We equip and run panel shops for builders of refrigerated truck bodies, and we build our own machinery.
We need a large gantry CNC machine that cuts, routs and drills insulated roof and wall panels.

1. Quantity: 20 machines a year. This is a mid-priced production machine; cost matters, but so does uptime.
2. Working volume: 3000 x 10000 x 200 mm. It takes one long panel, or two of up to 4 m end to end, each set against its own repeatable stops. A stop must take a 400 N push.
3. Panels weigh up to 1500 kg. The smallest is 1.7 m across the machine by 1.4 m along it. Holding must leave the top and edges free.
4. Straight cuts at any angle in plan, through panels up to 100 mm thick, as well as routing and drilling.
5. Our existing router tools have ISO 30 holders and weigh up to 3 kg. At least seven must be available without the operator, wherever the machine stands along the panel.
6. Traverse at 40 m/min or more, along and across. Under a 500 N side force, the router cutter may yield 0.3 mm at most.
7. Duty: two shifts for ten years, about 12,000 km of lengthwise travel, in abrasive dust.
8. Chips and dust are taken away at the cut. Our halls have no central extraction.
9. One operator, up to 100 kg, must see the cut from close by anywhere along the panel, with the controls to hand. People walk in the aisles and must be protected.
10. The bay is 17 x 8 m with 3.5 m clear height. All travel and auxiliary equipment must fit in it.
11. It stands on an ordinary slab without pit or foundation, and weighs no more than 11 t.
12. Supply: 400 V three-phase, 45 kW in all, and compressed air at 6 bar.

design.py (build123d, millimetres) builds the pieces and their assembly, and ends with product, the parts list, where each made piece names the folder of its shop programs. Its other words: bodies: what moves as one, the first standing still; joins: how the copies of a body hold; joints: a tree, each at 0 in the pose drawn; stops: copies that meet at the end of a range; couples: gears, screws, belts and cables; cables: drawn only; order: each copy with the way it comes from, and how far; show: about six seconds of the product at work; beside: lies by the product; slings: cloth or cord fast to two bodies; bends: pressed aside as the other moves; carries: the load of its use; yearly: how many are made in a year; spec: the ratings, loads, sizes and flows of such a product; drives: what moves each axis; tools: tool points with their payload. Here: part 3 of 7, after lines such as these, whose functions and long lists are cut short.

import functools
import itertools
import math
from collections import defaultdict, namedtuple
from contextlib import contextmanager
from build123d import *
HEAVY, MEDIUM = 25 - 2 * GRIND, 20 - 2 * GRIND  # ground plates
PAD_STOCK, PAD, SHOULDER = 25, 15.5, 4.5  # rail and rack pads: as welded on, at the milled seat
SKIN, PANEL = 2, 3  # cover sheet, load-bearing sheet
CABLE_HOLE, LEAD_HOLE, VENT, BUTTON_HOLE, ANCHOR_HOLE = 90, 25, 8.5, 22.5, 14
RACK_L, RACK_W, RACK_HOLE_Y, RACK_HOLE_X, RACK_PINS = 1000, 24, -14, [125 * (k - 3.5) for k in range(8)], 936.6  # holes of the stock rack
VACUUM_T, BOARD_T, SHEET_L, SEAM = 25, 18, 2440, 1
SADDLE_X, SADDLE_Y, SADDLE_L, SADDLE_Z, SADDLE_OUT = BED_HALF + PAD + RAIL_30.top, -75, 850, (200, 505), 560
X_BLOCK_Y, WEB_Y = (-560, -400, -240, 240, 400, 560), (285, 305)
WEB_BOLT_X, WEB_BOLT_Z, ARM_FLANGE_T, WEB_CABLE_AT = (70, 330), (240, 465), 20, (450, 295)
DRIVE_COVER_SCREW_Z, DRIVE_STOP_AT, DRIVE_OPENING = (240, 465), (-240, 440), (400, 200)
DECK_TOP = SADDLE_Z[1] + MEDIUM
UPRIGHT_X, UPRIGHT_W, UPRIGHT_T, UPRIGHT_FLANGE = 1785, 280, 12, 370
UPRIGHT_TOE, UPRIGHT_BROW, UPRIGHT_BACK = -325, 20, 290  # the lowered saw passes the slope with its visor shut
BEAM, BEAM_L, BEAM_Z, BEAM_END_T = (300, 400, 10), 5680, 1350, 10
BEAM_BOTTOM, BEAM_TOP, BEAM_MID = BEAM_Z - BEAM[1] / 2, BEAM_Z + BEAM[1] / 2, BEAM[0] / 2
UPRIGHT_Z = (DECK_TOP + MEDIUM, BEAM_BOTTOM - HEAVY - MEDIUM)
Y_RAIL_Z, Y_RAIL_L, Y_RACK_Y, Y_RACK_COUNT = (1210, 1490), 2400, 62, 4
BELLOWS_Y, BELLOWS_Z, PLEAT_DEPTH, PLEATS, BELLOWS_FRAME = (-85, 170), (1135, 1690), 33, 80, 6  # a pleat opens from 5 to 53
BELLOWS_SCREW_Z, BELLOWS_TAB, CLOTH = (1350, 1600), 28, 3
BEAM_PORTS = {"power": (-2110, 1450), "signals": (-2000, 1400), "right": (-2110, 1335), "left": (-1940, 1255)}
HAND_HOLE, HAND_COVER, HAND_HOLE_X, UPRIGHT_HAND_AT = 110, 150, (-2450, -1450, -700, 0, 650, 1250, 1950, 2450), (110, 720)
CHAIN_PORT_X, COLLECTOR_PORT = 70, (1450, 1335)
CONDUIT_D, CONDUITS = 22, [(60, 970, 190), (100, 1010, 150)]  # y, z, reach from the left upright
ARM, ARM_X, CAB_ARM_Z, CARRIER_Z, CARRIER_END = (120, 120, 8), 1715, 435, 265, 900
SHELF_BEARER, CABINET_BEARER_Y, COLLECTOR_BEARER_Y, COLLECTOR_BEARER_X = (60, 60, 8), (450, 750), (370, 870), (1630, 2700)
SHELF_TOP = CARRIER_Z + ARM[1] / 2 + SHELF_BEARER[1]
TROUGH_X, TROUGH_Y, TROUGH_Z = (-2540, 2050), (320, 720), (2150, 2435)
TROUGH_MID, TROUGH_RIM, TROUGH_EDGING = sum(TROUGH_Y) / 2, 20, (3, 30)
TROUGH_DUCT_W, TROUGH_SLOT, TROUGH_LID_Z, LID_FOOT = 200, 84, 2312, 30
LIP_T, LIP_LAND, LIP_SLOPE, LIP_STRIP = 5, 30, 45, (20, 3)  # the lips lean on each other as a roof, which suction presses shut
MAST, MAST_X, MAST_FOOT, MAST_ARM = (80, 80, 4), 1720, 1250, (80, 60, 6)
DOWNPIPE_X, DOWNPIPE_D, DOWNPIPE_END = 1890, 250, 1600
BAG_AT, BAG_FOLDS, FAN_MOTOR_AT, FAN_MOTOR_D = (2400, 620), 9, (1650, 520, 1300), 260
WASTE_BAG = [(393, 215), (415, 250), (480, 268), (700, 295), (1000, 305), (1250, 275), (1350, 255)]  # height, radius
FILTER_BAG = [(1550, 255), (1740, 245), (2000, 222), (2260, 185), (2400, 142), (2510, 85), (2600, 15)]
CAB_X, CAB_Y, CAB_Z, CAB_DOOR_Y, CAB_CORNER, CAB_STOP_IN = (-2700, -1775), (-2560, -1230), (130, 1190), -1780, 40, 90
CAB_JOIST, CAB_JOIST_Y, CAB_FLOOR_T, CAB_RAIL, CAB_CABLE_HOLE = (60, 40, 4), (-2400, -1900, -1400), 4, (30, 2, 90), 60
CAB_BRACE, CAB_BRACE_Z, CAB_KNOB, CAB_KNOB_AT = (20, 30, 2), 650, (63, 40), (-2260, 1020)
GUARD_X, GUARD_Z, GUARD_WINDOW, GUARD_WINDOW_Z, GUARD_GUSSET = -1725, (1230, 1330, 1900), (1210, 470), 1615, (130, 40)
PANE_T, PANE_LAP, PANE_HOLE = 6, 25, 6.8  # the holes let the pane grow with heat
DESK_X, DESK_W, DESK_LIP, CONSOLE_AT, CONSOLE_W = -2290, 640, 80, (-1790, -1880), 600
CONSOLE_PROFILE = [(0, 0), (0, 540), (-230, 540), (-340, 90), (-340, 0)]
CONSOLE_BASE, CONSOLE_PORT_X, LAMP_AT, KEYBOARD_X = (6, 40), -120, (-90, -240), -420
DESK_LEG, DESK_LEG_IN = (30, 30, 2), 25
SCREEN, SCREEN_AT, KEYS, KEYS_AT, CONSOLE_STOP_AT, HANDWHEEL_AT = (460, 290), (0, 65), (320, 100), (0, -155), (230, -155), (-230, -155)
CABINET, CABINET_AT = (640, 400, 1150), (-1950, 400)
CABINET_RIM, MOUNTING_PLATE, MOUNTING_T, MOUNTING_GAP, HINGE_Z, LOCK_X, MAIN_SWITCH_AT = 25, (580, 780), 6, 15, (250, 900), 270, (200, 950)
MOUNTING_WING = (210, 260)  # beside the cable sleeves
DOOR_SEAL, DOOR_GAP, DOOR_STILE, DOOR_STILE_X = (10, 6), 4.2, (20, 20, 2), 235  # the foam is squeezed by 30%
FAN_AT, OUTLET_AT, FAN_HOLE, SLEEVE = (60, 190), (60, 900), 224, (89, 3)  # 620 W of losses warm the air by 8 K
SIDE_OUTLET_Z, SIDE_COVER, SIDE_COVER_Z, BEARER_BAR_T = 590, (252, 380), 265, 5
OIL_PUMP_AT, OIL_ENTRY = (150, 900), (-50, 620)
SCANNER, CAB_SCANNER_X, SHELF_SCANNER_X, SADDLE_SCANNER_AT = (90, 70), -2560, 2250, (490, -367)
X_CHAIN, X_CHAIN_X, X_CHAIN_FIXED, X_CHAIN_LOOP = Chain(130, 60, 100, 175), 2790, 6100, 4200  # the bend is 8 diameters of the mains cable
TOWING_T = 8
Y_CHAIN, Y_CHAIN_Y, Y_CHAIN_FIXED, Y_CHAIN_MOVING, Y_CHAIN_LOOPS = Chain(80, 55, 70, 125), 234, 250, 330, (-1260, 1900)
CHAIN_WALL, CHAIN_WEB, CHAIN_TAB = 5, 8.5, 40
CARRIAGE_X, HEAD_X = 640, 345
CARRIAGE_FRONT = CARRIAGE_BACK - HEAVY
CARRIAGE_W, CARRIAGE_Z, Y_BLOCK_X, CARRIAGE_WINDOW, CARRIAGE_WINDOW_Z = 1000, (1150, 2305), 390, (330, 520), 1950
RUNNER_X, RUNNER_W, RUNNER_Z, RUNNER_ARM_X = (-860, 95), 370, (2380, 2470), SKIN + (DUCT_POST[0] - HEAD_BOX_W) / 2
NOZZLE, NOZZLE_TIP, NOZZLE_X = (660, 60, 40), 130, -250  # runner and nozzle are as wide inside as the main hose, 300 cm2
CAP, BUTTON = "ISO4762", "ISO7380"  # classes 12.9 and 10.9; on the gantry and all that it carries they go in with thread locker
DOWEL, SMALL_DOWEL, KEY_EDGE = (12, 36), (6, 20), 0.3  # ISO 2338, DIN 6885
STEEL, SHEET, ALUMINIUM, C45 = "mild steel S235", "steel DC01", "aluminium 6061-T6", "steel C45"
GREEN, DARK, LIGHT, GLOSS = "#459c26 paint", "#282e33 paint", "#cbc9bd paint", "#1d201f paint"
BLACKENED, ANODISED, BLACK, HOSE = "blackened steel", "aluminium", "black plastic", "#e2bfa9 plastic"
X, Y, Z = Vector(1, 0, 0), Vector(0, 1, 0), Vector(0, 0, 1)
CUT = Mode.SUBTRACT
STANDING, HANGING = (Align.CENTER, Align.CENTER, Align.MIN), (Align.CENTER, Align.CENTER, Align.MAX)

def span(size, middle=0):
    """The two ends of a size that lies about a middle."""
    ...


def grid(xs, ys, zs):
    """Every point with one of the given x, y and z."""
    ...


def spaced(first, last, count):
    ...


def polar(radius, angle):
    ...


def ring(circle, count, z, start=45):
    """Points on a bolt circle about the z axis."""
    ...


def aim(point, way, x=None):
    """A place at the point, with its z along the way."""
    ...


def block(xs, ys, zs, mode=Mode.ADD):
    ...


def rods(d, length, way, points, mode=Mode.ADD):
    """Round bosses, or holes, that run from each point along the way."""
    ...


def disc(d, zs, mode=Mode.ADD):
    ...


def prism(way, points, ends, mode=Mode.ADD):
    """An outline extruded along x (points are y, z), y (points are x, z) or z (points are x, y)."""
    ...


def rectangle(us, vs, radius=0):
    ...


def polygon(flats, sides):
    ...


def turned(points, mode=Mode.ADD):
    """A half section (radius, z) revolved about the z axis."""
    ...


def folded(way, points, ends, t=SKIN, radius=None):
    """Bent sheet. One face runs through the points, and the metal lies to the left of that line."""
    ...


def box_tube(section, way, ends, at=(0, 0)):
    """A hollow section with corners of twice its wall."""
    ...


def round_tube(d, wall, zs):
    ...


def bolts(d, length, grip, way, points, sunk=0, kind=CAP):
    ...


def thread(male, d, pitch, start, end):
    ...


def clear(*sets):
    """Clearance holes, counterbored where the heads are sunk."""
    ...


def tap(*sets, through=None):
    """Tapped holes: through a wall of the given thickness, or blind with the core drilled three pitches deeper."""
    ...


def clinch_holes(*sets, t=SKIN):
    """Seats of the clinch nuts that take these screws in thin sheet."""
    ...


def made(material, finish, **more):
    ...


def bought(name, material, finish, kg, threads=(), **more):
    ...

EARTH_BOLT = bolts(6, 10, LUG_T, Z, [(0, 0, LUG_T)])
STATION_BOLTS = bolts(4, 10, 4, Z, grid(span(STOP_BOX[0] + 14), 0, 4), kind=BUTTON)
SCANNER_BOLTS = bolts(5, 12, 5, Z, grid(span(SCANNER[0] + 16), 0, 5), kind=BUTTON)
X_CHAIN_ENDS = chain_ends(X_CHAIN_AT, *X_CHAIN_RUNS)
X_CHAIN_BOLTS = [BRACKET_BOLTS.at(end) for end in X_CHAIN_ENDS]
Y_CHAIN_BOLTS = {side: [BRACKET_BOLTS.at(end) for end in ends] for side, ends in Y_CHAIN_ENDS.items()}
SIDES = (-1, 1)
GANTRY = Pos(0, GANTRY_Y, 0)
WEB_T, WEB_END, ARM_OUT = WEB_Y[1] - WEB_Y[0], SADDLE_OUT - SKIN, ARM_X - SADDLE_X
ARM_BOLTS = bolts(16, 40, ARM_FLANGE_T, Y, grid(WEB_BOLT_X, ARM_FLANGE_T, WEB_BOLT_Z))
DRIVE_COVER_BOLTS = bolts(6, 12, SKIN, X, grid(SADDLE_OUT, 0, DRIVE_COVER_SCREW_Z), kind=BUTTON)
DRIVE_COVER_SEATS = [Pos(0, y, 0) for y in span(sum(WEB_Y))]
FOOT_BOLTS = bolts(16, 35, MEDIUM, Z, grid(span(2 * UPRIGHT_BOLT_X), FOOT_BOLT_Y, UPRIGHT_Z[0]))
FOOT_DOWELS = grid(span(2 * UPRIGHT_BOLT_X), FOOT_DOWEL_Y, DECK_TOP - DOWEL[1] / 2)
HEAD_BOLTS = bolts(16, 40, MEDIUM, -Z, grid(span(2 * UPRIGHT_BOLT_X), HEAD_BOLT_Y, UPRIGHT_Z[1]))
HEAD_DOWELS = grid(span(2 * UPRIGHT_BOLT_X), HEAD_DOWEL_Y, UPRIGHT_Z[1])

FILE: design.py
@made(STEEL, LIGHT)
def make_saddle_web():
    with BuildPart() as web:
        block((HEAVY, WEB_END), (-WEB_T, 0), SADDLE_Z)
        rods(CABLE_HOLE, WEB_T, -Y, [(WEB_CABLE_AT[0], 0, WEB_CABLE_AT[1])], CUT)
        rods(CAB_CABLE_HOLE, WEB_T, -Y, [(ARM_OUT, 0, CAB_ARM_Z)], CUT)
        tap(ARM_BOLTS, through=WEB_T)
        tap(DRIVE_COVER_BOLTS.at(Pos(0, -WEB_T / 2, 0)))
    return web.part


@made(SHEET, LIGHT)
def make_drive_cover():
    with BuildPart() as cover:
        with BuildSketch(Plane.YZ.offset(WEB_END)):
            with Locations((0, sum(SADDLE_Z) / 2)):
                RectangleRounded(2 * WEB_Y[1], SADDLE_Z[1] - SADDLE_Z[0] - 2 * SEAM, 3)
                RectangleRounded(*DRIVE_OPENING, 15, mode=CUT)
            with Locations(DRIVE_STOP_AT):
                Circle(BUTTON_HOLE / 2, mode=CUT)
        extrude(amount=SKIN)
        clear(DRIVE_COVER_BOLTS.at(*DRIVE_COVER_SEATS))
    return cover.part


# ================================================================ uprights and beam

OIL_PUMP = aim((-UPRIGHT_W / 2, *OIL_PUMP_AT), -X, -Y)
OIL_PUMP_BOLTS = bolts(6, 12, 3, Z, grid(span(110), 120, 3), kind=BUTTON)
HAND_COVER_BOLTS = bolts(6, 10, SKIN, Z, grid(span(HAND_HOLE), span(HAND_HOLE), SKIN), kind=BUTTON)
BEAM_HAND_HOLES = [aim((x, BEAM[0], BEAM_Z), Y) for x in HAND_HOLE_X]
UPRIGHT_HAND_HOLES = [aim((side * UPRIGHT_W / 2, *UPRIGHT_HAND_AT), X * side) for side in SIDES]


def hand_holes(places, wall):
    """The leads inside are drawn in and tied through these."""
    with Locations(*places):
        Cylinder(HAND_HOLE / 2, wall, align=HANGING, mode=CUT)
    tap(HAND_COVER_BOLTS.at(*places), through=wall)


@made(SHEET, LIGHT)
def make_hand_cover():
    with BuildPart() as cover:
        prism(Z, rectangle(span(HAND_COVER), span(HAND_COVER), 12), (0, SKIN))
        clear(HAND_COVER_BOLTS)
    return cover.part


@made(STEEL, LIGHT)
def make_upright_foot():
    with BuildPart() as plate:
        prism(Z, rectangle(span(UPRIGHT_FLANGE), span(SADDLE_L - 50, SADDLE_Y), 10), (DECK_TOP, UPRIGHT_Z[0]))
        rods(CABLE_HOLE, MEDIUM, Z, [(0, BEAM_MID, DECK_TOP)], CUT)
        rods(DOWEL[0], 2 * MEDIUM, Z, FOOT_DOWELS, CUT)
        clear(FOOT_BOLTS)
    return plate.part


def upright_flange(zs):
    prism(Z, rectangle(span(UPRIGHT_FLANGE), (0, BEAM[0]), 10), zs)
    rods(CABLE_HOLE, zs[1] - zs[0], Z, [(0, BEAM_MID, zs[0])], CUT)


@made(STEEL, LIGHT)
def make_upright_head():
    with BuildPart() as plate:
        upright_flange((UPRIGHT_Z[1], UPRIGHT_Z[1] + MEDIUM))
        clear(HEAD_BOLTS)
        rods(DOWEL[0], MEDIUM, Z, HEAD_DOWELS, CUT)
    return plate.part


@made(STEEL, LIGHT)
def make_beam_seat():
    with BuildPart() as plate:
        upright_flange((BEAM_BOTTOM - HEAVY, BEAM_BOTTOM))
        tap(HEAD_BOLTS, through=HEAVY)
        rods(DOWEL[0], MEDIUM + HEAVY, Z, HEAD_DOWELS, CUT)
    return plate.part


def upright_side(*screws, hole=0, holes=(), hand_hole=True):
    low, high = UPRIGHT_Z
    with BuildPart() as side:
        prism(X, [(UPRIGHT_TOE, low), (UPRIGHT_BACK, low), (UPRIGHT_BACK, high), (UPRIGHT_BROW, high)], (-UPRIGHT_W / 2, UPRIGHT_T - UPRIGHT_W / 2))
        tap(*screws, through=UPRIGHT_T)
        if hand_hole:
            hand_holes(UPRIGHT_HAND_HOLES[:1], UPRIGHT_T)
        for y, z, *_ in holes:
            rods(hole, UPRIGHT_T, X, [(-UPRIGHT_W / 2, y, z)], CUT)
    return side.part


@made(STEEL, LIGHT)
def make_upright_side():
    return upright_side()


@made(STEEL, LIGHT)
def make_upright_pump_side():
    return upright_side(OIL_PUMP_BOLTS.at(OIL_PUMP), hole=LEAD_HOLE, holes=[OIL_ENTRY], hand_hole=False)


@made(STEEL, LIGHT)
def make_upright_conduit_side():
    return upright_side(hole=CONDUIT_D + 0.5, holes=CONDUITS)


UPRIGHT_SLOPE = Vector(0, UPRIGHT_BROW - UPRIGHT_TOE, UPRIGHT_Z[1] - UPRIGHT_Z[0])
UPRIGHT_FRONT_AT = aim((0, UPRIGHT_BROW, UPRIGHT_Z[1]), UPRIGHT_SLOPE.normalized())


def upright_wall(length):
    with BuildPart() as wall:
        block(span(UPRIGHT_W - 2 * UPRIGHT_T), (0, UPRIGHT_T), (-length, 0))
    return wall.part


@made(STEEL, LIGHT)
def make_upright_front():
    return upright_wall(math.floor(UPRIGHT_SLOPE.length - UPRIGHT_T * UPRIGHT_SLOPE.Y / UPRIGHT_SLOPE.Z))


@made(STEEL, LIGHT)
def make_upright_back():
    return upright_wall(UPRIGHT_SLOPE.Z)


@bought("metering oil pump 2 l with level switch, 24 V 20 W", "PA6", "#3b4656 plastic", 2.6)
def make_oil_pump():
    with BuildPart() as pump:
        block(span(150), (-20, 135), (0, 3))
        prism(Y, rectangle(span(160), (3, 125), 8), (0, 100))
        prism(Y, rectangle(span(150), (8, 120), 20), (-130, 0))
        rods(36, 16, Y, [(45, 100, 80)])
        clear(OIL_PUMP_BOLTS)
    return pump.part


Y_RAILS = [aim((x, -PAD, z), -Y) for z in Y_RAIL_Z for x in span(Y_RAIL_L)]
Y_RACK_X = spaced(*span((Y_RACK_COUNT - 1) * RACK_L), Y_RACK_COUNT)
BELLOWS_END_BOLTS = bolts(6, 16, BEAM_END_T, X, grid(BEAM_END_T / 2, BELLOWS_Y[0] + PLEAT_DEPTH / 2, BELLOWS_SCREW_Z), kind=BUTTON)


@made(STEEL, LIGHT)
def make_beam():
    wall = BEAM[2]
    with BuildPart() as beam:
        box_tube(BEAM, X, span(BEAM_L), (BEAM_MID, BEAM_Z))
        rods(CABLE_HOLE, wall, Z, grid(span(2 * UPRIGHT_X), BEAM_MID, BEAM_BOTTOM), CUT)
        rods(CABLE_HOLE, wall, -Z, grid(span(2 * CHAIN_PORT_X), Y_CHAIN_Y, BEAM_TOP), CUT)
        rods(SLEEVE[0], wall, -Y, [(x, BEAM[0], z) for x, z in BEAM_PORTS.values()], CUT)
        rods(LEAD_HOLE, wall, -Y, [(COLLECTOR_PORT[0], BEAM[0], COLLECTOR_PORT[1])], CUT)
        rods(CONDUIT_D + 0.5, wall, Z, [(UPRIGHT_W / 2 - UPRIGHT_X + reach, y, BEAM_BOTTOM) for y, _, reach in CONDUITS], CUT)
        tap(*(ends[0] for ends in Y_CHAIN_BOLTS.values()), through=wall)
        hand_holes(BEAM_HAND_HOLES, wall)
    return beam.part


@made(STEEL, LIGHT)
def make_beam_end():
    (front, back), (low, high) = BELLOWS_Y, BELLOWS_Z
    with BuildPart() as plate:
        prism(X, [(front, low, 5), (BEAM[0], low, 5), (BEAM[0], BEAM_TOP, 5), (back, BEAM_TOP, 5), (back, high, 5), (front, high, 5)], span(BEAM_END_T))
        clear(BELLOWS_END_BOLTS)
    return plate.part


def bellows_bolts(side):
    """Through the beam's end plate, and through the tab on the carriage."""
    ends = [(side * (BEAM_L / 2 + BEAM_END_T), *tuple(seat.position)[1:]) for seat in BELLOWS_END_BOLTS.seats]
    tab = grid(CARRIAGE_X + side * (CARRIAGE_W - BELLOWS_TAB) / 2, BELLOWS_Y[0], BELLOWS_SCREW_Z)
    return bolts(6, 16, BEAM_END_T, X * side, ends, kind=BUTTON), bolts(6, 16, CARRIAGE_FRONT - BELLOWS_Y[0], -Y, tab, kind=BUTTON)


def bellows(side):
    (front, back), (low, high) = BELLOWS_Y, BELLOWS_Z
    folds = spaced(CARRIAGE_X + side * (CARRIAGE_W / 2 + BELLOWS_FRAME), side * (BEAM_L / 2 - BELLOWS_FRAME), 2 * PLEATS + 1)

    def envelope(deep):
        zigzag = [(x, deep + k % 2 * (PLEAT_DEPTH - CLOTH)) for k, x in enumerate(folds)]
        with BuildPart(mode=Mode.PRIVATE) as body:
            prism(Z, [*((x, front + d) for x, d in zigzag), (folds[-1], back), (folds[0], back)], (low, high))
            prism(Y, [*((x, high - d) for x, d in zigzag), (folds[-1], low), (folds[0], low)], (front, back), Mode.INTERSECT)
        return body.part

    with BuildPart() as cover:
        add(envelope(0))
        add(envelope(CLOTH), mode=CUT)
    return cover.part


def bellows_frame(xs):
    block(xs, BELLOWS_Y, BELLOWS_Z)
    block(xs, (BELLOWS_Y[0] + PLEAT_DEPTH, BELLOWS_Y[1]), (BELLOWS_Z[0], BELLOWS_Z[1] - PLEAT_DEPTH), CUT)


def bellows_driver(side):
    edge = CARRIAGE_X + side * CARRIAGE_W / 2
    with BuildPart() as frame:
        bellows_frame((edge, edge + side * BELLOWS_FRAME))
        block((edge - side * BELLOWS_TAB, edge), (BELLOWS_Y[0], CARRIAGE_FRONT), (CARRIAGE_Z[0], BELLOWS_Z[1]))
        clear(bellows_bolts(side)[1])
    return frame.part


WAY_COVER = "pleated way cover of coated polyester cloth, 80 folds with a stiffener each, glued to its end frames"
FRAME_BOLTS = BELLOWS_END_BOLTS.at(Pos((BEAM_END_T + BELLOWS_FRAME) / 2, 0, 0))


@bought(WAY_COVER, "coated fabric", "#111113 rubber", 4.5)
def make_pleated_bellows_left():
    return bellows(-1)


@bought(WAY_COVER, "coated fabric", "#111113 rubber", 4.5)
def make_pleated_bellows_right():
    return bellows(1)


@bought(WAY_COVER, "aluminium", "black paint", 0.4, FRAME_BOLTS.threads(BELLOWS_FRAME))
def make_bellows_end_frame():
    with BuildPart() as frame:
        bellows_frame(span(BELLOWS_FRAME))
        tap(FRAME_BOLTS, through=BELLOWS_FRAME)
    return frame.part


@bought(WAY_COVER, "aluminium", "black paint", 0.55)
def make_left_bellows_frame():
    return bellows_driver(-1)


@bought(WAY_COVER, "aluminium", "black paint", 0.55)
def make_right_bellows_frame():
    return bellows_driver(1)


# ================================================================ suction trough and dust collector

MAST_TOP, TROUGH_SEAMS = TROUGH_Z[0] - MAST_ARM[1], spaced(*TROUGH_X, 5)
TROUGH_BOLTS = bolts(6, 10, SKIN, Z, grid(0, span(TROUGH_DUCT_W - 110, TROUGH_MID), TROUGH_Z[0] + SKIN), kind=BUTTON)
TROUGH_L, LID_SEAT = TROUGH_X[1] - TROUGH_X[0], TROUGH_Z[0] + SKIN
LIDS = [Pos(sum(TROUGH_X) / 2, TROUGH_MID, 0) * Rot(0, 0, turn) for turn in (0, 180)]
LID_L, LID_SECTIONS = TROUGH_SEAMS[1] - TROUGH_SEAMS[0], [Pos((sum(ends) - sum(TROUGH_X)) / 2, 0, 0) for ends in itertools.pairwise(TROUGH_SEAMS)]
LID_SCREW_X = spaced(*span(LID_L - 120), 4)
LID_BOLTS = bolts(5, 8, SKIN, -Z, grid(LID_SCREW_X, TROUGH_DUCT_W / 2 + LID_FOOT - 12, TROUGH_Z[0]), kind=BUTTON)
LIP_SEAT = Pos(0, TROUGH_SLOT / 2, TROUGH_LID_Z) * Rot(-LIP_SLOPE, 0, 0)  # the lid's upper edge; y runs down its slope
LIP_BOLTS = bolts(5, 16, LIP_T + LIP_STRIP[1], Z, grid(LID_SCREW_X, LIP_STRIP[0] / 2 + 4, LIP_T + LIP_STRIP[1]), kind=BUTTON)
MASTS = [Pos(side * MAST_X, 0, 0) for side in SIDES]
COLLECTOR_BOLTS = bolts(8, 20, 8, Z, grid((1850, 2660), 0, SHELF_TOP + 8))


@made(STEEL, LIGHT)
def make_mast():
    with BuildPart() as mast:
        box_tube(MAST, Z, (MAST_FOOT, MAST_TOP), (0, BEAM[0] + MAST[1] / 2))
    return mast.part


@made(STEEL, LIGHT)
def make_mast_arm():
    with BuildPart() as arm:
        box_tube(MAST_ARM, Y, (BEAM[0], TROUGH_Y[1]), (0, MAST_TOP + MAST_ARM[1] / 2))
        tap(TROUGH_BOLTS, through=MAST_ARM[2])
    return arm.part


def trough_section(k):
    (front, back), (low, high) = TROUGH_Y, TROUGH_Z
    folded(X, [(front - TROUGH_RIM, high - SKIN), (front, high - SKIN), (front, low), (back, low), (back, high - SKIN), (back + TROUGH_RIM, high - SKIN)], TROUGH_SEAMS[k:k + 2])
    clear(LID_BOLTS.at(*LID_SECTIONS).at(*LIDS))


@made(SHEET, LIGHT)
def make_left_trough():
    with BuildPart() as trough:
        trough_section(0)
        clear(TROUGH_BOLTS.at(MASTS[0]))
    return trough.part


@made(SHEET, LIGHT)
def make_middle_trough():
    with BuildPart() as trough:
        trough_section(1)
    return trough.part


@made(SHEET, LIGHT)
def make_right_trough():
    with BuildPart() as trough:
        trough_section(3)
        rods(TROUGH_DUCT_W, SKIN, Z, [(DOWNPIPE_X, TROUGH_MID, TROUGH_Z[0])], CUT)
        clear(TROUGH_BOLTS.at(MASTS[1]))
    return trough.part


@made(STEEL, LIGHT)
def make_trough_edging():
    with BuildPart() as bar:
        Box(TROUGH_L, *TROUGH_EDGING, align=(Align.CENTER, Align.MIN, Align.MAX))
    return bar.part


def trough_end(top):
    with BuildPart() as plate:
        prism(X, rectangle(TROUGH_Y, (TROUGH_Z[0], top), 2 * SKIN), (0, SKIN))
    return plate.part


@made(SHEET, LIGHT)
def make_trough_low_end():
    return trough_end(RUNNER_Z[0] - 8)  # lower than the walls, so that the runner passes over it


@made(SHEET, LIGHT)
def make_trough_high_end():
    return trough_end(TROUGH_Z[1])


@made(SHEET, LIGHT)
def make_trough_lid():
    """Wall and roof slope of the duct. It unscrews for cleaning."""
    wall = TROUGH_DUCT_W / 2 + SKIN
    eaves = TROUGH_LID_Z - (wall - TROUGH_SLOT / 2) * math.tan(math.radians(LIP_SLOPE))
    with BuildPart() as lid:
        folded(X, [(wall + LID_FOOT, LID_SEAT + SKIN), (wall, LID_SEAT + SKIN), (wall, eaves), (TROUGH_SLOT / 2, TROUGH_LID_Z)], span(LID_L - SEAM))
        clinch_holes(LID_BOLTS, LIP_BOLTS.at(LIP_SEAT))
    return lid.part

@made(STEEL, LIGHT)
def make_lip_strip():
    w, t = LIP_STRIP
    with BuildPart() as strip:
        block(span(TROUGH_L - 10), span(w, LIP_BOLTS.seats[0].position.Y), (LIP_T, LIP_T + t))
        clear(LIP_BOLTS.at(*LID_SECTIONS))
    return strip.part


def trough_lip(side):
    """As it lies: leaning on its fellow, and lifted by the nozzle, against whose flank it then seals."""
    (left, right), root = span(NOZZLE[0], side * (CARRIAGE_X + NOZZLE_X - sum(TROUGH_X) / 2)), Vector(TROUGH_SLOT / 2, TROUGH_LID_Z)
    free, heel, out = root.X / math.cos(math.radians(LIP_SLOPE)), root + polar(LIP_LAND, -LIP_SLOPE), polar(LIP_T, 90 - LIP_SLOPE)
    first, last = span(TROUGH_L - SEAM)

    def section(x, aside):
        slope = math.degrees(math.acos((root.X - aside) / free))
        tip = root + polar(free, 180 - slope)
        return Face(Wire.make_polygon([(x, p.X, p.Y) for p in (root, heel, heel + out, root + out, tip + polar(LIP_T, 90 - slope), tip)]))

    stations = ((first, 0), (left - 20, 0), (left + NOZZLE_TIP - 2, NOZZLE[1] / 2), (right - NOZZLE_TIP + 2, NOZZLE[1] / 2), (right + 20, 0), (last, 0))
    with BuildPart() as lip:
        loft([section(*station) for station in stations], ruled=True)
        clear(LIP_BOLTS.at(*LID_SECTIONS).at(LIP_SEAT))
    return lip.part


SEALING_LIP = "sealing lip for slotted suction duct, fabric-ply rubber 90 x 5, cut to length"


@bought(SEALING_LIP + ", rear", "rubber NBR", "black rubber", 2.5)
def make_rear_trough_lip():
    return trough_lip(1)


@bought(SEALING_LIP + ", front", "rubber NBR", "black rubber", 2.5)
def make_front_trough_lip():
    return trough_lip(-1)


@made(STEEL, LIGHT)
def make_downpipe():
    with BuildPart() as pipe:
        round_tube(DOWNPIPE_D, SKIN, (DOWNPIPE_END, TROUGH_Z[0]))
    return pipe.part


COLLECTOR = "bag dust collector 400 V 5.5 kW, 4500 m3/h, with filter and waste bag"


@bought(COLLECTOR, "cast iron", "black paint", 40)
def make_collector_motor():
    r = FAN_MOTOR_D / 2
    with BuildPart() as motor:
        turned([(0, -470), (r - 20, -470, 25), (r - 20, -340), (r, -340), (r, 0), (0, 0)])
        with Locations((0, 0, -180)), PolarLocations(r, 24, 7.5):  # cooling ribs
            Box(30, 16, 290, mode=CUT)
    return motor.part


@bought(COLLECTOR, "steel", LIGHT, 50)
def make_dust_collector():
    drum, fan = (WASTE_BAG[-1][0], FILTER_BAG[0][0]), (DOWNPIPE_X, TROUGH_MID)
    with BuildPart() as body:
        prism(Z, rectangle((1800, 2695), (COLLECTOR_BEARER_Y[0] - 30, COLLECTOR_BEARER_Y[1] + 30), 20), (SHELF_TOP, SHELF_TOP + 8))
        rods(2 * WASTE_BAG[-1][1] + 10, drum[1] - drum[0], Z, [(*BAG_AT, drum[0])])
        rods(350, 160, Z, [(*fan, drum[0] + 30)])
        block((fan[0], BAG_AT[0]), span(150, fan[1] + 60), (drum[0] + 40, drum[1] - 20))
        prism(Z, rectangle((FAN_MOTOR_AT[0] - 130, fan[0] + 130), span(260, fan[1]), 120), (FAN_MOTOR_AT[2], drum[0] + 30))  # belt case
        rods(DOWNPIPE_D - 2 * SKIN - 1, DOWNPIPE_END + 20 - drum[0] - 190, Z, [(*fan, drum[0] + 190)])
        rods(40, drum[0] + 40 - SHELF_TOP, Z, grid(2060, span(100, fan[1] + 60), SHELF_TOP))
        rods(2 * WASTE_BAG[-1][1], drum[1] - drum[0], Z, [(*BAG_AT, drum[0])], CUT)
        clear(COLLECTOR_BOLTS.at(*(Pos(0, y, 0) for y in COLLECTOR_BEARER_Y)))
    return body.part


def bag_shape(inset):
    with BuildPart(mode=Mode.PRIVATE) as shape:
        rim = [(r - inset, z + inset * (1 if z < FILTER_BAG[0][0] else -1)) for z, r in WASTE_BAG + FILTER_BAG]
        turned([(0, rim[0][1]), *rim, (0, rim[-1][1])])
        for (low, low_r), (high, high_r) in ((WASTE_BAG[2], WASTE_BAG[-2]), (FILTER_BAG[1], FILTER_BAG[-3])):  # folds of the cloth
            rise = Vector(high_r - low_r, 0, high - low)
            with PolarLocations(0, BAG_FOLDS, 10), Locations(aim(Vector(low_r + 60, 0, low) + rise / 2, rise.normalized(), Y) * Rot(0, 0, 45)):
                Box(80 + 2 * inset, 80 + 2 * inset, rise.length + 2 * inset, mode=CUT)
    return shape.part


@bought(COLLECTOR, "polyester felt", "#ece9e6 plastic", 4)
def make_collector_bags():
    with BuildPart() as bags:
        add(bag_shape(0))
        add(bag_shape(CLOTH), mode=CUT)
        rods(120, WASTE_BAG[-1][1], -X, [(0, 0, WASTE_BAG[-1][0] + 110)], CUT)  # inlet
    return bags.part


# ================================================================ arms that the saddles carry

@made(STEEL, LIGHT)
def make_arm_flange():
    with BuildPart() as flange:
        prism(Y, rectangle((WEB_BOLT_X[0] - 25, WEB_BOLT_X[1] + 25), (SADDLE_Z[0], SADDLE_Z[1] - 3), 5), (0, ARM_FLANGE_T))
        rods(CAB_CABLE_HOLE, ARM_FLANGE_T, Y, [(ARM_OUT, 0, CAB_ARM_Z)], CUT)
        clear(ARM_BOLTS)
    return flange.part


@made(STEEL, LIGHT)
def make_carrier_arm():
    with BuildPart() as arm:
        box_tube(ARM, Y, (SADDLE_Y + WEB_Y[1] + ARM_FLANGE_T, CARRIER_END))
    return arm.part


@made(SHEET, LIGHT)
def make_arm_cap():
    with BuildPart() as cap:
        prism(Z, rectangle(span(ARM[0] - 6), span(ARM[1] - 6), 13), (0, PANEL))
        disc(VENT, (0, PANEL), CUT)
    return cap.part


CABINET_BOLTS = bolts(8, 12, PANEL, Z, grid(span(CABINET[0] - 140), 0, PANEL), kind=BUTTON)
CABINET_FRAME = Pos(*CABINET_AT, SHELF_TOP)
CABINET_BEARERS = [Pos(0, y - CABINET_AT[1], 0) for y in CABINET_BEARER_Y]


@made(STEEL, LIGHT)
def make_bearer_end_bar():
    with BuildPart() as bar:
        block((-CABINET[0] / 2 - BEARER_BAR_T, -CABINET[0] / 2), span(CABINET_BEARER_Y[1] - CABINET_BEARER_Y[0] + SHELF_BEARER[0], CABINET[1] / 2), (-SHELF_BEARER[1], 0))
    return bar.part


@made(STEEL, LIGHT)
def make_cabinet_bearer():
    with BuildPart() as tube:
        box_tube(SHELF_BEARER, X, span(CABINET[0]), (0, -SHELF_BEARER[1] / 2))
        tap(CABINET_BOLTS, through=SHELF_BEARER[2])
    return tube.part


SHELF_SCANNER = aim((SHELF_SCANNER_X, 0, SHELF_TOP - SHELF_BEARER[1]), -Z)


def collector_bearer(*screws):
    with BuildPart() as tube:
        box_tube(SHELF_BEARER, X, COLLECTOR_BEARER_X, (0, SHELF_TOP - SHELF_BEARER[1] / 2))
        tap(COLLECTOR_BOLTS, *screws, through=SHELF_BEARER[2])
    return tube.part


@made(STEEL, LIGHT)
def make_collector_bearer():
    return collector_bearer(SCANNER_BOLTS.at(SHELF_SCANNER))


@made(STEEL, LIGHT)
def make_towing_bearer():
    return collector_bearer()


@made(STEEL, LIGHT)
def make_towing_plate():
    """Closes the bearer's end and reaches over the X chain, which passes beside the shelf."""
    root, under = COLLECTOR_BEARER_X[1] + TOWING_T, X_CHAIN_ENDS[1].position.Z
    with BuildPart() as plate:
        folded(Y, [(root, SHELF_TOP - SHELF_BEARER[1] - 5), (root, under), (X_CHAIN_X + X_CHAIN.width / 2, under)], span(2 * CHAIN_TAB, COLLECTOR_BEARER_Y[0]), TOWING_T, 1.5 * TOWING_T)
        tap(X_CHAIN_BOLTS[1].seen_from(GANTRY), through=TOWING_T)
    return plate.part


# ================================================================ operator's cab

CAB_INSIDE_X, CAB_INSIDE_Y = (CAB_X[0] + PANEL, CAB_X[1] - PANEL), (CAB_Y[0] + PANEL, CAB_Y[1] - PANEL)
CAB_FLOOR = CAB_Z[0] + CAB_JOIST[1]
CONSOLE = Pos(*CONSOLE_AT, GUARD_Z[0] - 10)
CONSOLE_D, CONSOLE_H = -CONSOLE_PROFILE[-1][0], CONSOLE_PROFILE[1][1]
CONSOLE_BOLTS = bolts(6, 10, PANEL, -Z, grid(span(CONSOLE_D - 44, -CONSOLE_D / 2), span(CONSOLE_W - 120), -PANEL), kind=BUTTON)
KEYBOARD = Pos(KEYBOARD_X, 0, 0)
KEYBOARD_BOLTS = bolts(4, 10, PANEL, -Z, grid(0, span(340), -PANEL), kind=BUTTON)
DESK_LEGS = [Pos(DESK_X + DESK_LEG_IN, y, 0) for y in span(DESK_W - 2 * DESK_LEG_IN, CONSOLE_AT[1])]
CAB_LEAD_AT = (CAB_INSIDE_X[1] - 40, CAB_JOIST_Y[0] + 150)
KNOB_AT, KNOB_BOLT = aim((CAB_KNOB_AT[0], CAB_INSIDE_Y[1], CAB_KNOB_AT[1]), -Y), bolts(8, 16, PANEL, -Z, [(0, 0, -PANEL)], kind=BUTTON)
CAB_SCANNER = aim((CAB_SCANNER_X, 0, CAB_Z[0]), -Z, -X)
CAB_STOP = aim((CAB_X[0] + CAB_STOP_IN, CAB_Y[0], CAB_Z[1] - CAB_STOP_IN / 2), -Y)
CAB_RAIL_AT = (CAB_X[0] + CAB_RAIL[0] / 2, CAB_INSIDE_Y[1] - CAB_RAIL[0] / 2, CAB_FLOOR + CAB_FLOOR_T)
CAB_RAIL_RISE, CAB_RAIL_RUN = CAB_Z[1] - CAB_RAIL[0] / 2 - CAB_RAIL_AT[2], CAB_INSIDE_X[1] - CAB_RAIL_AT[0]


@made(STEEL, LIGHT)
def make_cab_arm():
    with BuildPart() as arm:
        box_tube(ARM, Y, (CAB_Y[0], SADDLE_Y - WEB_Y[1] - ARM_FLANGE_T))
        rods(CAB_CABLE_HOLE, ARM[2], X, [(-ARM[0] / 2, CONSOLE_AT[1], 0)], CUT)
    return arm.part


@made(STEEL, LIGHT)
def make_cab_hanger():
    with BuildPart() as hanger:
        box_tube(SHELF_BEARER, Z, (CAB_FLOOR, CAB_ARM_Z - ARM[1] / 2), (-ARM_X, 0))
        rods(VENT, SHELF_BEARER[2], Y, [(-ARM_X, -SHELF_BEARER[1] / 2, CAB_FLOOR + 50)], CUT)
    return hanger.part


def cab_joist(*screws):
    with BuildPart() as joist:
        box_tube(CAB_JOIST, X, (CAB_INSIDE_X[0] + CAB_JOIST[0], 40 - ARM_X), (0, CAB_FLOOR - CAB_JOIST[1] / 2))
        tap(*screws, through=CAB_JOIST[2])
    return joist.part


@made(STEEL, LIGHT)
def make_cab_joist():
    return cab_joist()


@made(STEEL, LIGHT)
def make_cab_front_joist():
    return cab_joist(SCANNER_BOLTS.at(CAB_SCANNER))


@made(STEEL, LIGHT)
def make_cab_sill():
    with BuildPart() as sill:
        box_tube(CAB_JOIST, Y, (CAB_INSIDE_Y[0] + PANEL, CAB_INSIDE_Y[1]), (CAB_INSIDE_X[0] + CAB_JOIST[0] / 2, CAB_FLOOR - CAB_JOIST[1] / 2))
    return sill.part


@made(STEEL, LIGHT)
def make_cab_floor():
    with BuildPart() as floor:
        prism(Z, rectangle(CAB_INSIDE_X, CAB_INSIDE_Y, 4), (CAB_FLOOR, CAB_FLOOR + CAB_FLOOR_T))
        rods(LEAD_HOLE, CAB_FLOOR_T, Z, [(*CAB_LEAD_AT, CAB_FLOOR)], CUT)
    return floor.part


def cab_profile(*corner):
    """The end walls, with the gusset and the post of the guard screen."""
    (left, right), (low, high), (gusset, post) = CAB_X, CAB_Z, GUARD_GUSSET
    return [(left, low), (right, low), (right, GUARD_Z[0]), (GUARD_X, GUARD_Z[1]), (GUARD_X, GUARD_Z[2]), (GUARD_X - post, GUARD_Z[2]),
            (GUARD_X - post, GUARD_Z[1] + post), (right - gusset, high), (left, high, *corner)]


@made(SHEET, LIGHT)
def make_cab_front_wall():
    with BuildPart() as wall:
        folded(Z, [(CAB_X[0], CAB_DOOR_Y), (CAB_X[0], CAB_Y[0]), (GUARD_X, CAB_Y[0])], (CAB_Z[0], GUARD_Z[2]), PANEL)
        prism(Y, cab_profile(), CAB_Y, Mode.INTERSECT)
        fillet(wall.edges().filter_by(Axis.X).group_by(Axis.Y)[-1].sort_by(Axis.Z)[-1], CAB_CORNER)
        rods(VENT, PANEL, Y, [CAB_STOP.position], CUT)
        clinch_holes(STATION_BOLTS.at(CAB_STOP), t=PANEL)
    return wall.part


@made(SHEET, LIGHT)
def make_cab_rear_wall():
    with BuildPart() as wall:
        prism(Y, cab_profile(CAB_RAIL[2] + CAB_RAIL[0] / 2), (CAB_INSIDE_Y[1], CAB_Y[1]))
        clear(KNOB_BOLT.at(KNOB_AT))
    return wall.part


@made(STEEL, LIGHT)
def make_cab_brace():
    """Stiffens the rear wall at half its height."""
    with BuildPart() as tube:
        box_tube(CAB_BRACE, X, (CAB_X[0] + CAB_RAIL[0], CAB_INSIDE_X[1] - 10), (CAB_INSIDE_Y[1] - CAB_BRACE[0] / 2, CAB_BRACE_Z))
    return tube.part


@bought("mushroom knob 63 with M8 bush", "PA6-GF30", BLACK, 0.07, KNOB_BOLT.threads())
def make_cab_knob():
    d, high = CAB_KNOB
    with BuildPart() as knob:
        turned([(0, 0), (d / 5, 0), (d / 5, high / 2 - 5), (d / 2, high / 2 + 5, 4), (d / 2, high, 8), (0, high)])
        tap(KNOB_BOLT)
    return knob.part


def pane_bolts(window, count, sheet):
    """From outside, through the sheet and the pane that lies on z = 0, to lock nuts."""
    return bolts(5, 16, sheet + PANE_T, -Z, grid(spaced(*span(window[0] - 60), count), span(window[1] + PANE_LAP), -sheet), kind=BUTTON)


def pane(window, screws):
    with BuildPart() as sheet:
        block(*(span(size + 2 * PANE_LAP) for size in window), (0, PANE_T))
        rods(PANE_HOLE, screws.grip, Z, [seat.position for seat in screws.seats], CUT)
    return sheet.part


GUARD_PANE, GUARD_PANE_BOLTS = aim((GUARD_X - PANEL, sum(CAB_Y) / 2, GUARD_WINDOW_Z), -X), pane_bolts(GUARD_WINDOW, 4, PANEL)


@made(SHEET, LIGHT)
def make_cab_side_wall():
    with BuildPart() as wall:
        folded(Y, cab_profile()[1:5], CAB_INSIDE_Y, PANEL)
        prism(X, rectangle(span(GUARD_WINDOW[0], sum(CAB_Y) / 2), span(GUARD_WINDOW[1], GUARD_WINDOW_Z), 30), (GUARD_X - PANEL, GUARD_X), CUT)
        for y in CAB_JOIST_Y:
            block((CAB_INSIDE_X[1], CAB_X[1]), span(CAB_JOIST[0] + 1, y), (CAB_Z[0], CAB_FLOOR + 0.5), CUT)
        rods(CAB_CABLE_HOLE, PANEL, -X, [(CAB_X[1], CONSOLE_AT[1], CAB_ARM_Z)], CUT)
        clear(GUARD_PANE_BOLTS.at(GUARD_PANE))
    return wall.part


@made("PC", "clear")
def make_guard_pane():
    return pane(GUARD_WINDOW, GUARD_PANE_BOLTS)


@made(STEEL, LIGHT)
def make_cab_rail():
    d, wall, radius = CAB_RAIL
    with BuildPart() as tube:
        with BuildLine():
            FilletPolyline((0, 0, 0), (0, 0, CAB_RAIL_RISE), (CAB_RAIL_RUN, 0, CAB_RAIL_RISE), radius=radius)
        with BuildSketch():
            Circle(d / 2)
            Circle(d / 2 - wall, mode=CUT)
        sweep()
    return tube.part


@made(SHEET, LIGHT)
def make_desk():
    left, right = span(DESK_W)
    with BuildPart() as desk:
        folded(X, [(right, -DESK_LIP), (right, 0), (left, 0), (left, -DESK_LIP)], (DESK_X - CONSOLE_AT[0], CAB_INSIDE_X[1] - CONSOLE_AT[0]), PANEL)
        rods(CAB_CABLE_HOLE, PANEL, -Z, [(CONSOLE_PORT_X, 0, 0)], CUT)
        rods(LEAD_HOLE, PANEL, -Z, [KEYBOARD.position], CUT)
        clear(CONSOLE_BOLTS, KEYBOARD_BOLTS.at(KEYBOARD))
    return desk.part


@made(STEEL, LIGHT)
def make_desk_leg():
    with BuildPart() as leg:
        box_tube(DESK_LEG, Z, (CAB_FLOOR + CAB_FLOOR_T, CONSOLE.position.Z - PANEL))
        rods(VENT, DESK_LEG[2], -X, [(DESK_LEG[0] / 2, 0, CAB_ARM_Z)], CUT)
    return leg.part


# ================================================================ console

(BROW_X, BROW_Z), (CHIN_X, CHIN_Z) = CONSOLE_PROFILE[2:4]
CONSOLE_FACE = aim(((BROW_X + CHIN_X) / 2, 0, (BROW_Z + CHIN_Z) / 2), Vector(CHIN_Z - BROW_Z, 0, BROW_X - CHIN_X).normalized(), -Y)
LAMP = Pos(*LAMP_AT, CONSOLE_H)
LAMP_BOLTS = bolts(4, 8, 4, Z, ring(54, 3, 4), kind=BUTTON)
HANDWHEEL_BOLTS = bolts(4, 8, 4, Z, ring(76, 3, 4, 90), kind=BUTTON)
BEZEL = 18


def bezel_bolts(size):
    return bolts(4, 8, 4, Z, grid(span(size[0] - BEZEL), span(size[1] - BEZEL), 4), kind=BUTTON)


FACE_BOLTS = [screws.at(CONSOLE_FACE * Pos(*place)) for screws, place in ((bezel_bolts(SCREEN), SCREEN_AT), (bezel_bolts(KEYS), KEYS_AT), (HANDWHEEL_BOLTS, HANDWHEEL_AT))]


@made(SHEET, GREEN)
def make_console_body():
    left, right = span(CONSOLE_W)
    with BuildPart() as body:
        folded(Z, [(-CONSOLE_D, left), (0, left), (0, right), (-CONSOLE_D, right)], (0, CONSOLE_H))
        prism(Y, CONSOLE_PROFILE, (left, right), Mode.INTERSECT)
    return body.part


@made(SHEET, GREEN)
def make_console_front():
    with BuildPart() as front:
        folded(Y, [(-2 * SKIN, CONSOLE_H), *CONSOLE_PROFILE[2:]], span(CONSOLE_W - 2 * SKIN))
        with BuildSketch(CONSOLE_FACE):
            for size, place in ((SCREEN, SCREEN_AT), (KEYS, KEYS_AT)):
                with Locations(place):
                    RectangleRounded(size[0] - 2 * BEZEL + 2, size[1] - 2 * BEZEL + 2, 1)
            for d, place in ((BUTTON_HOLE, CONSOLE_STOP_AT), (44, HANDWHEEL_AT)):
                with Locations(place):
                    Circle(d / 2)
        extrude(amount=-SKIN, mode=CUT)
        rods(14.5, SKIN, -Z, [LAMP.position], CUT)
        clinch_holes(*FACE_BOLTS, LAMP_BOLTS.at(LAMP))
    return front.part


@made(STEEL, GREEN)
def make_console_base():
    t, rim = CONSOLE_BASE
    with BuildPart() as base:
        prism(Z, rectangle((SKIN - CONSOLE_D, -SKIN), span(CONSOLE_W - 2 * SKIN), 3), (0, t))
        prism(Z, rectangle((rim - CONSOLE_D, -rim), span(CONSOLE_W - 2 * rim), 10), (0, t), CUT)
        tap(CONSOLE_BOLTS, through=t)
    return base.part


def panel_case(size, deep):
    prism(Z, rectangle(span(size[0]), span(size[1]), 5), (0, 4))
    block(span(size[0] - 2 * BEZEL), span(size[1] - 2 * BEZEL), (-deep, 0))
    clear(bezel_bolts(size))


MONITOR = "CNC operator panel with 19 inch screen, 24 V 40 W"


@bought(MONITOR, "aluminium", "#d9dad6 paint", 4)
def make_screen_case():
    with BuildPart() as case:
        panel_case(SCREEN, 55)
        block(span(SCREEN[0] - 50), span(SCREEN[1] - 50), (1, 4), CUT)
    return case.part


@bought(MONITOR, "glass", "#e8f0f6 plastic", 0.6)
def make_screen_glass():
    with BuildPart() as glass:
        block(span(SCREEN[0] - 54), span(SCREEN[1] - 54), (1, 3))
    return glass.part


def key_caps(columns, rows, pitch, z):
    with Locations((0, 0, z)), GridLocations(pitch, pitch, columns, rows):
        Box(pitch - 5, pitch - 5, 4, align=STANDING)


@bought("machine control key panel, 24 V 3 W", "PC-ABS", "#d8d860 plastic", 0.7)
def make_key_panel():
    with BuildPart() as panel:
        panel_case(KEYS, 35)
        key_caps(11, 3, 25, 4)
    return panel.part


@bought("sealed industrial USB keyboard with threaded bushes, 5 V", "ABS", BLACK, 0.8, KEYBOARD_BOLTS.threads())
def make_keyboard():
    with BuildPart() as keyboard:
        prism(Z, rectangle(span(140), span(380), 8), (0, 16))
        key_caps(5, 18, 19, 16)
        disc(14, (-12, 0))  # cord grip
        tap(KEYBOARD_BOLTS)
    return keyboard.part


PULSE_WHEEL = "manual pulse generator 60, 100 detents, 5 V"


@bought(PULSE_WHEEL, "ABS", BLACK, 0.1)
def make_handwheel_base():
    with BuildPart() as base:
        turned([(0, -25), (21, -25), (21, 0), (44, 0), (44, 4), (3.05, 4), (3.05, -15), (0, -15)])
        clear(HANDWHEEL_BOLTS)
    return base.part


@bought(PULSE_WHEEL, "aluminium", "aluminium", 0.1)
def make_handwheel_dial():
    with BuildPart() as dial:
        turned([(0, -14), (3, -14), (3, 4.1), (30, 4.1), (30, 10), (23, 14), (23, 28, 2), (0, 28)])
        rods(9, 16, Z, [(15, 0, 28)])
        with Locations((0, 0, 7)), PolarLocations(30, 20):
            Box(1, 0.6, 6, mode=CUT)
    return dial.part


TOWER_LAMP = "signal tower lamp 50 on a pole, LED 24 V 2 W"


@bought(TOWER_LAMP, "aluminium", "aluminium", 0.2)
def make_lamp_pole():
    with BuildPart() as pole:
        turned([(0, 0), (35, 0), (35, 4), (10, 4), (10, 130), (25, 140), (25, 175), (0, 175)])
        clear(LAMP_BOLTS)
    return pole.part


@bought(TOWER_LAMP, "PC", "#c0503c plastic", 0.06)
def make_lamp_lens():
    with BuildPart() as lens:
        turned([(0, 175), (25, 175), (25, 245, 8), (0, 245)])
    return lens.part


# ================================================================ electrical cabinet; the origin is the middle of its bottom front edge, and the door is at the back

MOUNTING = aim((0, SKIN + MOUNTING_GAP + MOUNTING_T, 30 + MOUNTING_PLATE[1] / 2), Y, -X)
MOUNTING_EARTH = Pos(-190, -368, 0)
MOUNTING_BOLTS = bolts(8, 16, MOUNTING_T, Z, grid((-70, 120), 0, 0), kind=BUTTON)
MOUNTING_BARS = [Pos(0, y, 0) for y in (-195, 70, 370)]
DOOR_FACE = CABINET[1] + DOOR_GAP + SKIN
FAN, OUTLET = (aim((x, DOOR_FACE, z), Y) for x, z in (FAN_AT, OUTLET_AT))
MAIN_SWITCH = aim((-CABINET[0] / 2, *MAIN_SWITCH_AT), -X, -Y)
FILTER_BOLTS = bolts(4, 10, 6, Z, grid(span(FAN_HOLE + 14), span(FAN_HOLE + 14), 6), kind=BUTTON)
SIDE_OUTLET, SIDE_COVER_AT = (aim((-CABINET[0] / 2, CABINET[1] / 2, z), -X, -Y) for z in (SIDE_OUTLET_Z, SIDE_COVER_Z))
SIDE_COVER_BOLTS = bolts(4, 8, SKIN, Z, grid(span(SIDE_COVER[0] - 20), spaced(*span(SIDE_COVER[1] - 20), 3), SKIN), kind=BUTTON)
MAIN_SWITCH_BOLTS = bolts(4, 10, 6, Z, grid(span(68), span(68), 6), kind=BUTTON)
HINGE_OUT, DOOR_SWING = 8, 120
HINGES = [Pos(-CABINET[0] / 2 - HINGE_OUT, DOOR_FACE + HINGE_OUT, z) for z in HINGE_Z]
HINGE_BOLTS = [bolts(5, 8, 4, -X, grid(HINGE_OUT - 4, -45, span(36)), kind=BUTTON), bolts(5, 8, 4, Y, grid(45, 4 - HINGE_OUT, span(36)), kind=BUTTON)]
SHELL_BOLTS = [MAIN_SWITCH_BOLTS.at(MAIN_SWITCH), HINGE_BOLTS[0].at(*HINGES), FILTER_BOLTS.at(SIDE_OUTLET), SIDE_COVER_BOLTS.at(SIDE_COVER_AT)]
LOCKS = {name: aim((LOCK_X, DOOR_FACE, z), Y) for name, z in zip(("lower lock", "upper lock"), HINGE_Z)}
LOCK_BOLTS = bolts(4, 8, 4, Z, grid(0, span(40), 4), kind=BUTTON)
TONGUE_T = 4
TONGUE_Z = (-2 * SKIN - DOOR_GAP - 0.1 - TONGUE_T, -2 * SKIN - DOOR_GAP - 0.1)
TONGUE_BOLT = bolts(6, 12, 0, -Z, [(0, 0, TONGUE_Z[0])], kind=BUTTON)
DEVICES = {  # width, height, depth; places on the mounting plate
    "Servo drive": ((70, 170, 170), grid(spaced(-240, 240, 7), -65, 0)),
    "Inverter": ((140, 250, 180), grid((25, 215), 250, 0)),  # 50 apart, 105 above the drives, and open to the roof
    "Control unit": ((110, 250, 120), [(-230, 250, 0)]),
    "Contactor": ((75, 110, 115), [(-130, 320, 0)]),
    "Safety relay": ((45, 100, 115), [(-130, 170, 0)]),
    "Power supply": ((65, 125, 115), [(-252, -290, 0)]),
    "Terminal row": ((250, 90, 70), [(-85, -285, 0)]),
    "Breaker row": ((216, 90, 75), [(165, -285, 0)]),
    "Fan starter": ((45, 180, 100), [(-255, 530, 0)]),
}
RELAY_BOARD, RELAY_BOARD_AT, STANDOFF_L = (120, 80, 1.6), (-155, 490), 10
SUPPLY_PLUG, INPUT_PLUG, BRAKE_PLUGS = (-50, 0), (0, -33), [(x, 33) for x in (-25, 5, 35)]
RELAY_BOARD_BOLTS = bolts(3, 6, RELAY_BOARD[2], Z, grid(span(RELAY_BOARD[0] - 10), span(RELAY_BOARD[1] - 10), RELAY_BOARD[2]))


def device_bolts(name):
    return bolts(5, 8, 3, Z, grid(0, span(DEVICES[name][0][1] + 14), 3), kind=BUTTON)


@made(SHEET, LIGHT)
def make_cabinet_shell():
    (left, right), (_, d, h) = span(CABINET[0]), CABINET
    with BuildPart() as shell:
        folded(Z, [(left + CABINET_RIM, d), (left, d), (left, 0), (right, 0), (right, d), (right - CABINET_RIM, d)], (PANEL, h - PANEL))
        rods(CABLE_HOLE, SKIN, Y, [(x - CABINET_AT[0], 0, z - SHELF_TOP) for x, z in BEAM_PORTS.values()], CUT)
        with BuildSketch(MAIN_SWITCH):
            Circle(33)
        extrude(amount=-SKIN, mode=CUT)
        for place, size in ((SIDE_OUTLET, (FAN_HOLE, FAN_HOLE)), (SIDE_COVER_AT, [side - 50 for side in SIDE_COVER])):
            with Locations(place):
                Box(*size, SKIN, align=HANGING, mode=CUT)
        clinch_holes(*SHELL_BOLTS)
    return shell.part


@made(SHEET, LIGHT)
def make_cabinet_side_cover():
    with BuildPart() as cover:
        prism(Z, rectangle(*map(span, SIDE_COVER), 6), (0, SKIN))
        clear(SIDE_COVER_BOLTS)
    return cover.part


def cabinet_end(*screws):
    with BuildPart() as plate:
        prism(Z, rectangle(span(CABINET[0]), (0, CABINET[1]), 2 * SKIN), (0, PANEL))
        clear(*screws)
    return plate.part


@made(SHEET, LIGHT)
def make_cabinet_floor():
    return cabinet_end(CABINET_BOLTS.at(*CABINET_BEARERS))


@made(SHEET, LIGHT)
def make_cabinet_roof():
    return cabinet_end()


@made(SHEET, LIGHT)
def make_cabinet_door():
    w, d, h = CABINET
    with BuildPart() as door:
        folded(X, [(d - 15, -2 * SKIN - 1), (DOOR_FACE, -2 * SKIN - 1), (DOOR_FACE, h + 2 * SKIN + 1), (d - 15, h + 2 * SKIN + 1)], span(w))
        with BuildSketch(FAN, OUTLET):
            RectangleRounded(FAN_HOLE, FAN_HOLE, 1)
        extrude(amount=-SKIN, mode=CUT)
        rods(14.5, SKIN, -Y, [lock.position for lock in LOCKS.values()], CUT)
        clinch_holes(HINGE_BOLTS[1].at(*HINGES), LOCK_BOLTS.at(*LOCKS.values()), FILTER_BOLTS.at(FAN, OUTLET))
    return door.part


@made(STEEL, LIGHT)
def make_door_stile():
    with BuildPart() as stile:
        box_tube(DOOR_STILE, Z, (CABINET_RIM + 10, CABINET[2] - CABINET_RIM - 10), (0, DOOR_FACE - SKIN - DOOR_STILE[1] / 2))
    return stile.part


@made(SHEET, LIGHT)
def make_cabinet_rim():
    with BuildPart() as rim:
        block(span(CABINET[0] - 2 * CABINET_RIM), (CABINET[1] - SKIN, CABINET[1]), (0, CABINET_RIM - PANEL))
    return rim.part


@bought("self-adhesive EPDM foam sealing strip 10 x 6, cut to length", "foam EPDM", "black rubber", 0.03)
def make_door_seal():
    (w, d, h), (wide, thick) = CABINET, DOOR_SEAL
    with BuildPart() as seal:
        for inset, mode in ((8, Mode.ADD), (8 + wide, CUT)):
            prism(Y, rectangle(span(w - 2 * inset), (inset, h - inset), 24 - inset), (d, d + thick), mode)
    return seal.part


@made(STEEL, LIGHT)
def make_cable_sleeve():
    with BuildPart() as sleeve:
        round_tube(*SLEEVE, (-BEAM[2], CABINET_AT[1] - BEAM[0] - 1))
    return sleeve.part


@made(STEEL, LIGHT)
def make_mounting_bar():
    with BuildPart() as bar:
        block(span(MOUNTING_PLATE[0]), span(2 * MOUNTING_GAP), (-MOUNTING_T - MOUNTING_GAP, -MOUNTING_T))
        tap(MOUNTING_BOLTS, through=MOUNTING_GAP)
    return bar.part


@made(STEEL, "zinc steel")
def make_mounting_plate():
    (*corners, (left, top, _)), (wide, high) = rectangle(*map(span, MOUNTING_PLATE), 5), MOUNTING_WING
    with BuildPart() as plate:
        prism(Z, [*corners, (left + wide, top, 5), (left + wide, top + high, 5), (left, top + high, 5)], (-MOUNTING_T, 0))
        clear(MOUNTING_BOLTS.at(*MOUNTING_BARS))
        tap(*(device_bolts(name).at(*(Pos(p) for p in places)) for name, (_, places) in DEVICES.items()), through=MOUNTING_T)
        tap(RELAY_BOARD_BOLTS.at(Pos(*RELAY_BOARD_AT)), EARTH_BOLT.at(MOUNTING_EARTH), through=MOUNTING_T)
    return plate.part


def device(name, ways):
    """A case on a foot, with a row of terminals along its top and its bottom."""
    w, h, d = DEVICES[name][0]
    with BuildPart() as case:
        block(span(w), span(h + 28), (0, 3))
        prism(Z, rectangle(span(w), span(h), 3), (3, d - 8))
        with Locations((0, 0, d)), GridLocations((w - 10) / ways, h - 30, ways, 2):
            Box((w - 10) / ways - 1, 18, 8, align=HANGING)
        clear(device_bolts(name))
    return case.part


@bought("servo drive 400 V 6 A, 18 A peak, field bus, braking resistor, safe torque off", "PC-ABS V0", "#3a3d42 plastic", 1.8)
def make_servo_drive():
    return device("Servo drive", 3)


@bought("fan-cooled frequency inverter 400 V 11 kW 25 A on its heat sink, braking resistor, safe torque off", "PC-ABS V0", "#55595f plastic", 4.5)
def make_inverter():
    return device("Inverter", 6)


@bought("CNC unit with field bus master, 48 inputs and 32 outputs, 24 V 30 W", "aluminium", "aluminium", 2.2)
def make_control_unit():
    return device("Control unit", 5)


@bought("contactor 3 pole 400 V 80 A, coil 24 V, with mirror contact", "PA6 V0", "light grey plastic", 1.2)
def make_contactor():
    return device("Contactor", 3)


@bought("configurable two-channel safety relay, six inputs, instant and delayed contacts 6 A, 24 V", "PA6 V0", "yellow plastic", 0.3)
def make_safety_relay():
    return device("Safety relay", 4)


@bought("enclosed power supply 400 V to 24 V 20 A, fused", "aluminium", "aluminium", 1.2)
def make_power_supply():
    return device("Power supply", 4)


@bought("rail with circuit breakers 400 V C63 and C6, terminals and earth bar", "PA6 V0", "light grey plastic", 1.9)
def make_terminal_row():
    return device("Terminal row", 13)


@bought("rail with three-pole circuit breakers 400 V, two C25 and two C16", "PA6 V0", "light grey plastic", 1.6)
def make_breaker_row():
    return device("Breaker row", 12)


@bought("direct starter 400 V 5.5 kW with overload breaker 9 to 12.5 A, coil 24 V", "PA6 V0", "light grey plastic", 0.7)
def make_fan_starter():
    return device("Fan starter", 3)


@made("FR4", "green plastic")
def make_relay_board():
    w, h, t = RELAY_BOARD
    with BuildPart() as board:
        Box(w, h, t, align=STANDING)
        rods(3.2, t, -Z, [seat.position for seat in RELAY_BOARD_BOLTS.seats], CUT)
    return board.part


@bought("hexagon standoff M3 x 10, male and female, brass", "brass", "brass", 0.002,
        [thread(True, 3, 0.5, (0, 0, 0), (0, 0, -6)), thread(False, 3, 0.5, (0, 0, STANDOFF_L), (0, 0, STANDOFF_L - 6))])
def make_board_standoff():
    with BuildPart() as standoff:
        prism(Z, polygon(5.5, 6), (0, STANDOFF_L))
        disc(3, (-6, 0))
        disc(3, (STANDOFF_L - 6, STANDOFF_L), CUT)
    return standoff.part


def filter_grille(deep):
    with BuildPart() as grille:
        prism(Z, rectangle(span(FAN_HOLE + 28), span(FAN_HOLE + 28), 5), (0, 6))
        block(span(FAN_HOLE - 2), span(FAN_HOLE - 2), (-deep, 0))
        with GridLocations(0, 13, 1, 16):
            Box(FAN_HOLE - 15, 7, 2 * deep, mode=CUT)
        clear(FILTER_BOLTS)
    return grille.part


@bought("filter fan 252 x 252, 24 V 19 W, 230 m3/h", "ABS V0", "light grey plastic", 2)
def make_filter_fan():
    return filter_grille(107)


@bought("outlet filter 252 x 252", "ABS V0", "light grey plastic", 0.45)
def make_outlet_filter():
    return filter_grille(20)


ISOLATOR = "main switch 3 pole 400 V 100 A, panel mounted, lockable"


@bought(ISOLATOR, "PA6 V0", "yellow plastic", 0.4)
def make_main_switch():
    with BuildPart() as body:
        prism(Z, rectangle(span(88), span(88), 6), (0, 6))
        disc(64, (-70, 0))
        disc(8.1, (-20, 6), CUT)
        clear(MAIN_SWITCH_BOLTS)
    return body.part


@bought(ISOLATOR, "PA6", "red plastic", 0.03)
def make_main_switch_knob():
    with BuildPart() as knob:
        turned([(0, -19), (4, -19), (4, 6.1), (28, 6.1), (28, 16), (0, 16)])
        prism(Z, rectangle(span(14), span(64), 6), (16, 38))
    return knob.part


DOOR_HINGE, DOOR_LOCK = "screw-on corner hinge 60 with stop at 120 degrees, zinc", "quarter-turn cabinet lock with detent and sunk square insert 8, opened by a key only"


@bought(DOOR_HINGE, "zinc", "black paint", 0.07)
def make_hinge_frame_leaf():
    with BuildPart() as leaf:
        block((HINGE_OUT - 4, HINGE_OUT), (-55, -HINGE_OUT - 0.5), span(60))
        for zs in ((-30, -12), (12, 30)):
            prism(Z, [(-4, 0), (4, -20), (HINGE_OUT - 1, -HINGE_OUT - 1), (4, 0)], zs)
            disc(14, zs)
        prism(Z, [tuple(Vector(p).rotate(Axis.Z, DOOR_SWING))[:2] for p in ((0, 4), (12.5, -1), (12.5, 5), (0, 6))], span(50))  # stop
        disc(14.2, span(24), CUT)
        disc(6, span(60))
        clear(HINGE_BOLTS[0])
    return leaf.part


@bought(DOOR_HINGE, "zinc", "black paint", 0.06)
def make_hinge_door_leaf():
    with BuildPart() as leaf:
        block((HINGE_OUT + 1, 55), (-HINGE_OUT, 4 - HINGE_OUT), span(60))
        prism(Z, [(0, -4), (HINGE_OUT + 1, 1 - HINGE_OUT), (20, -4), (0, 4)], span(23.8))
        disc(14, span(23.8))
        disc(6.1, span(60), CUT)
        clear(HINGE_BOLTS[1])
    return leaf.part
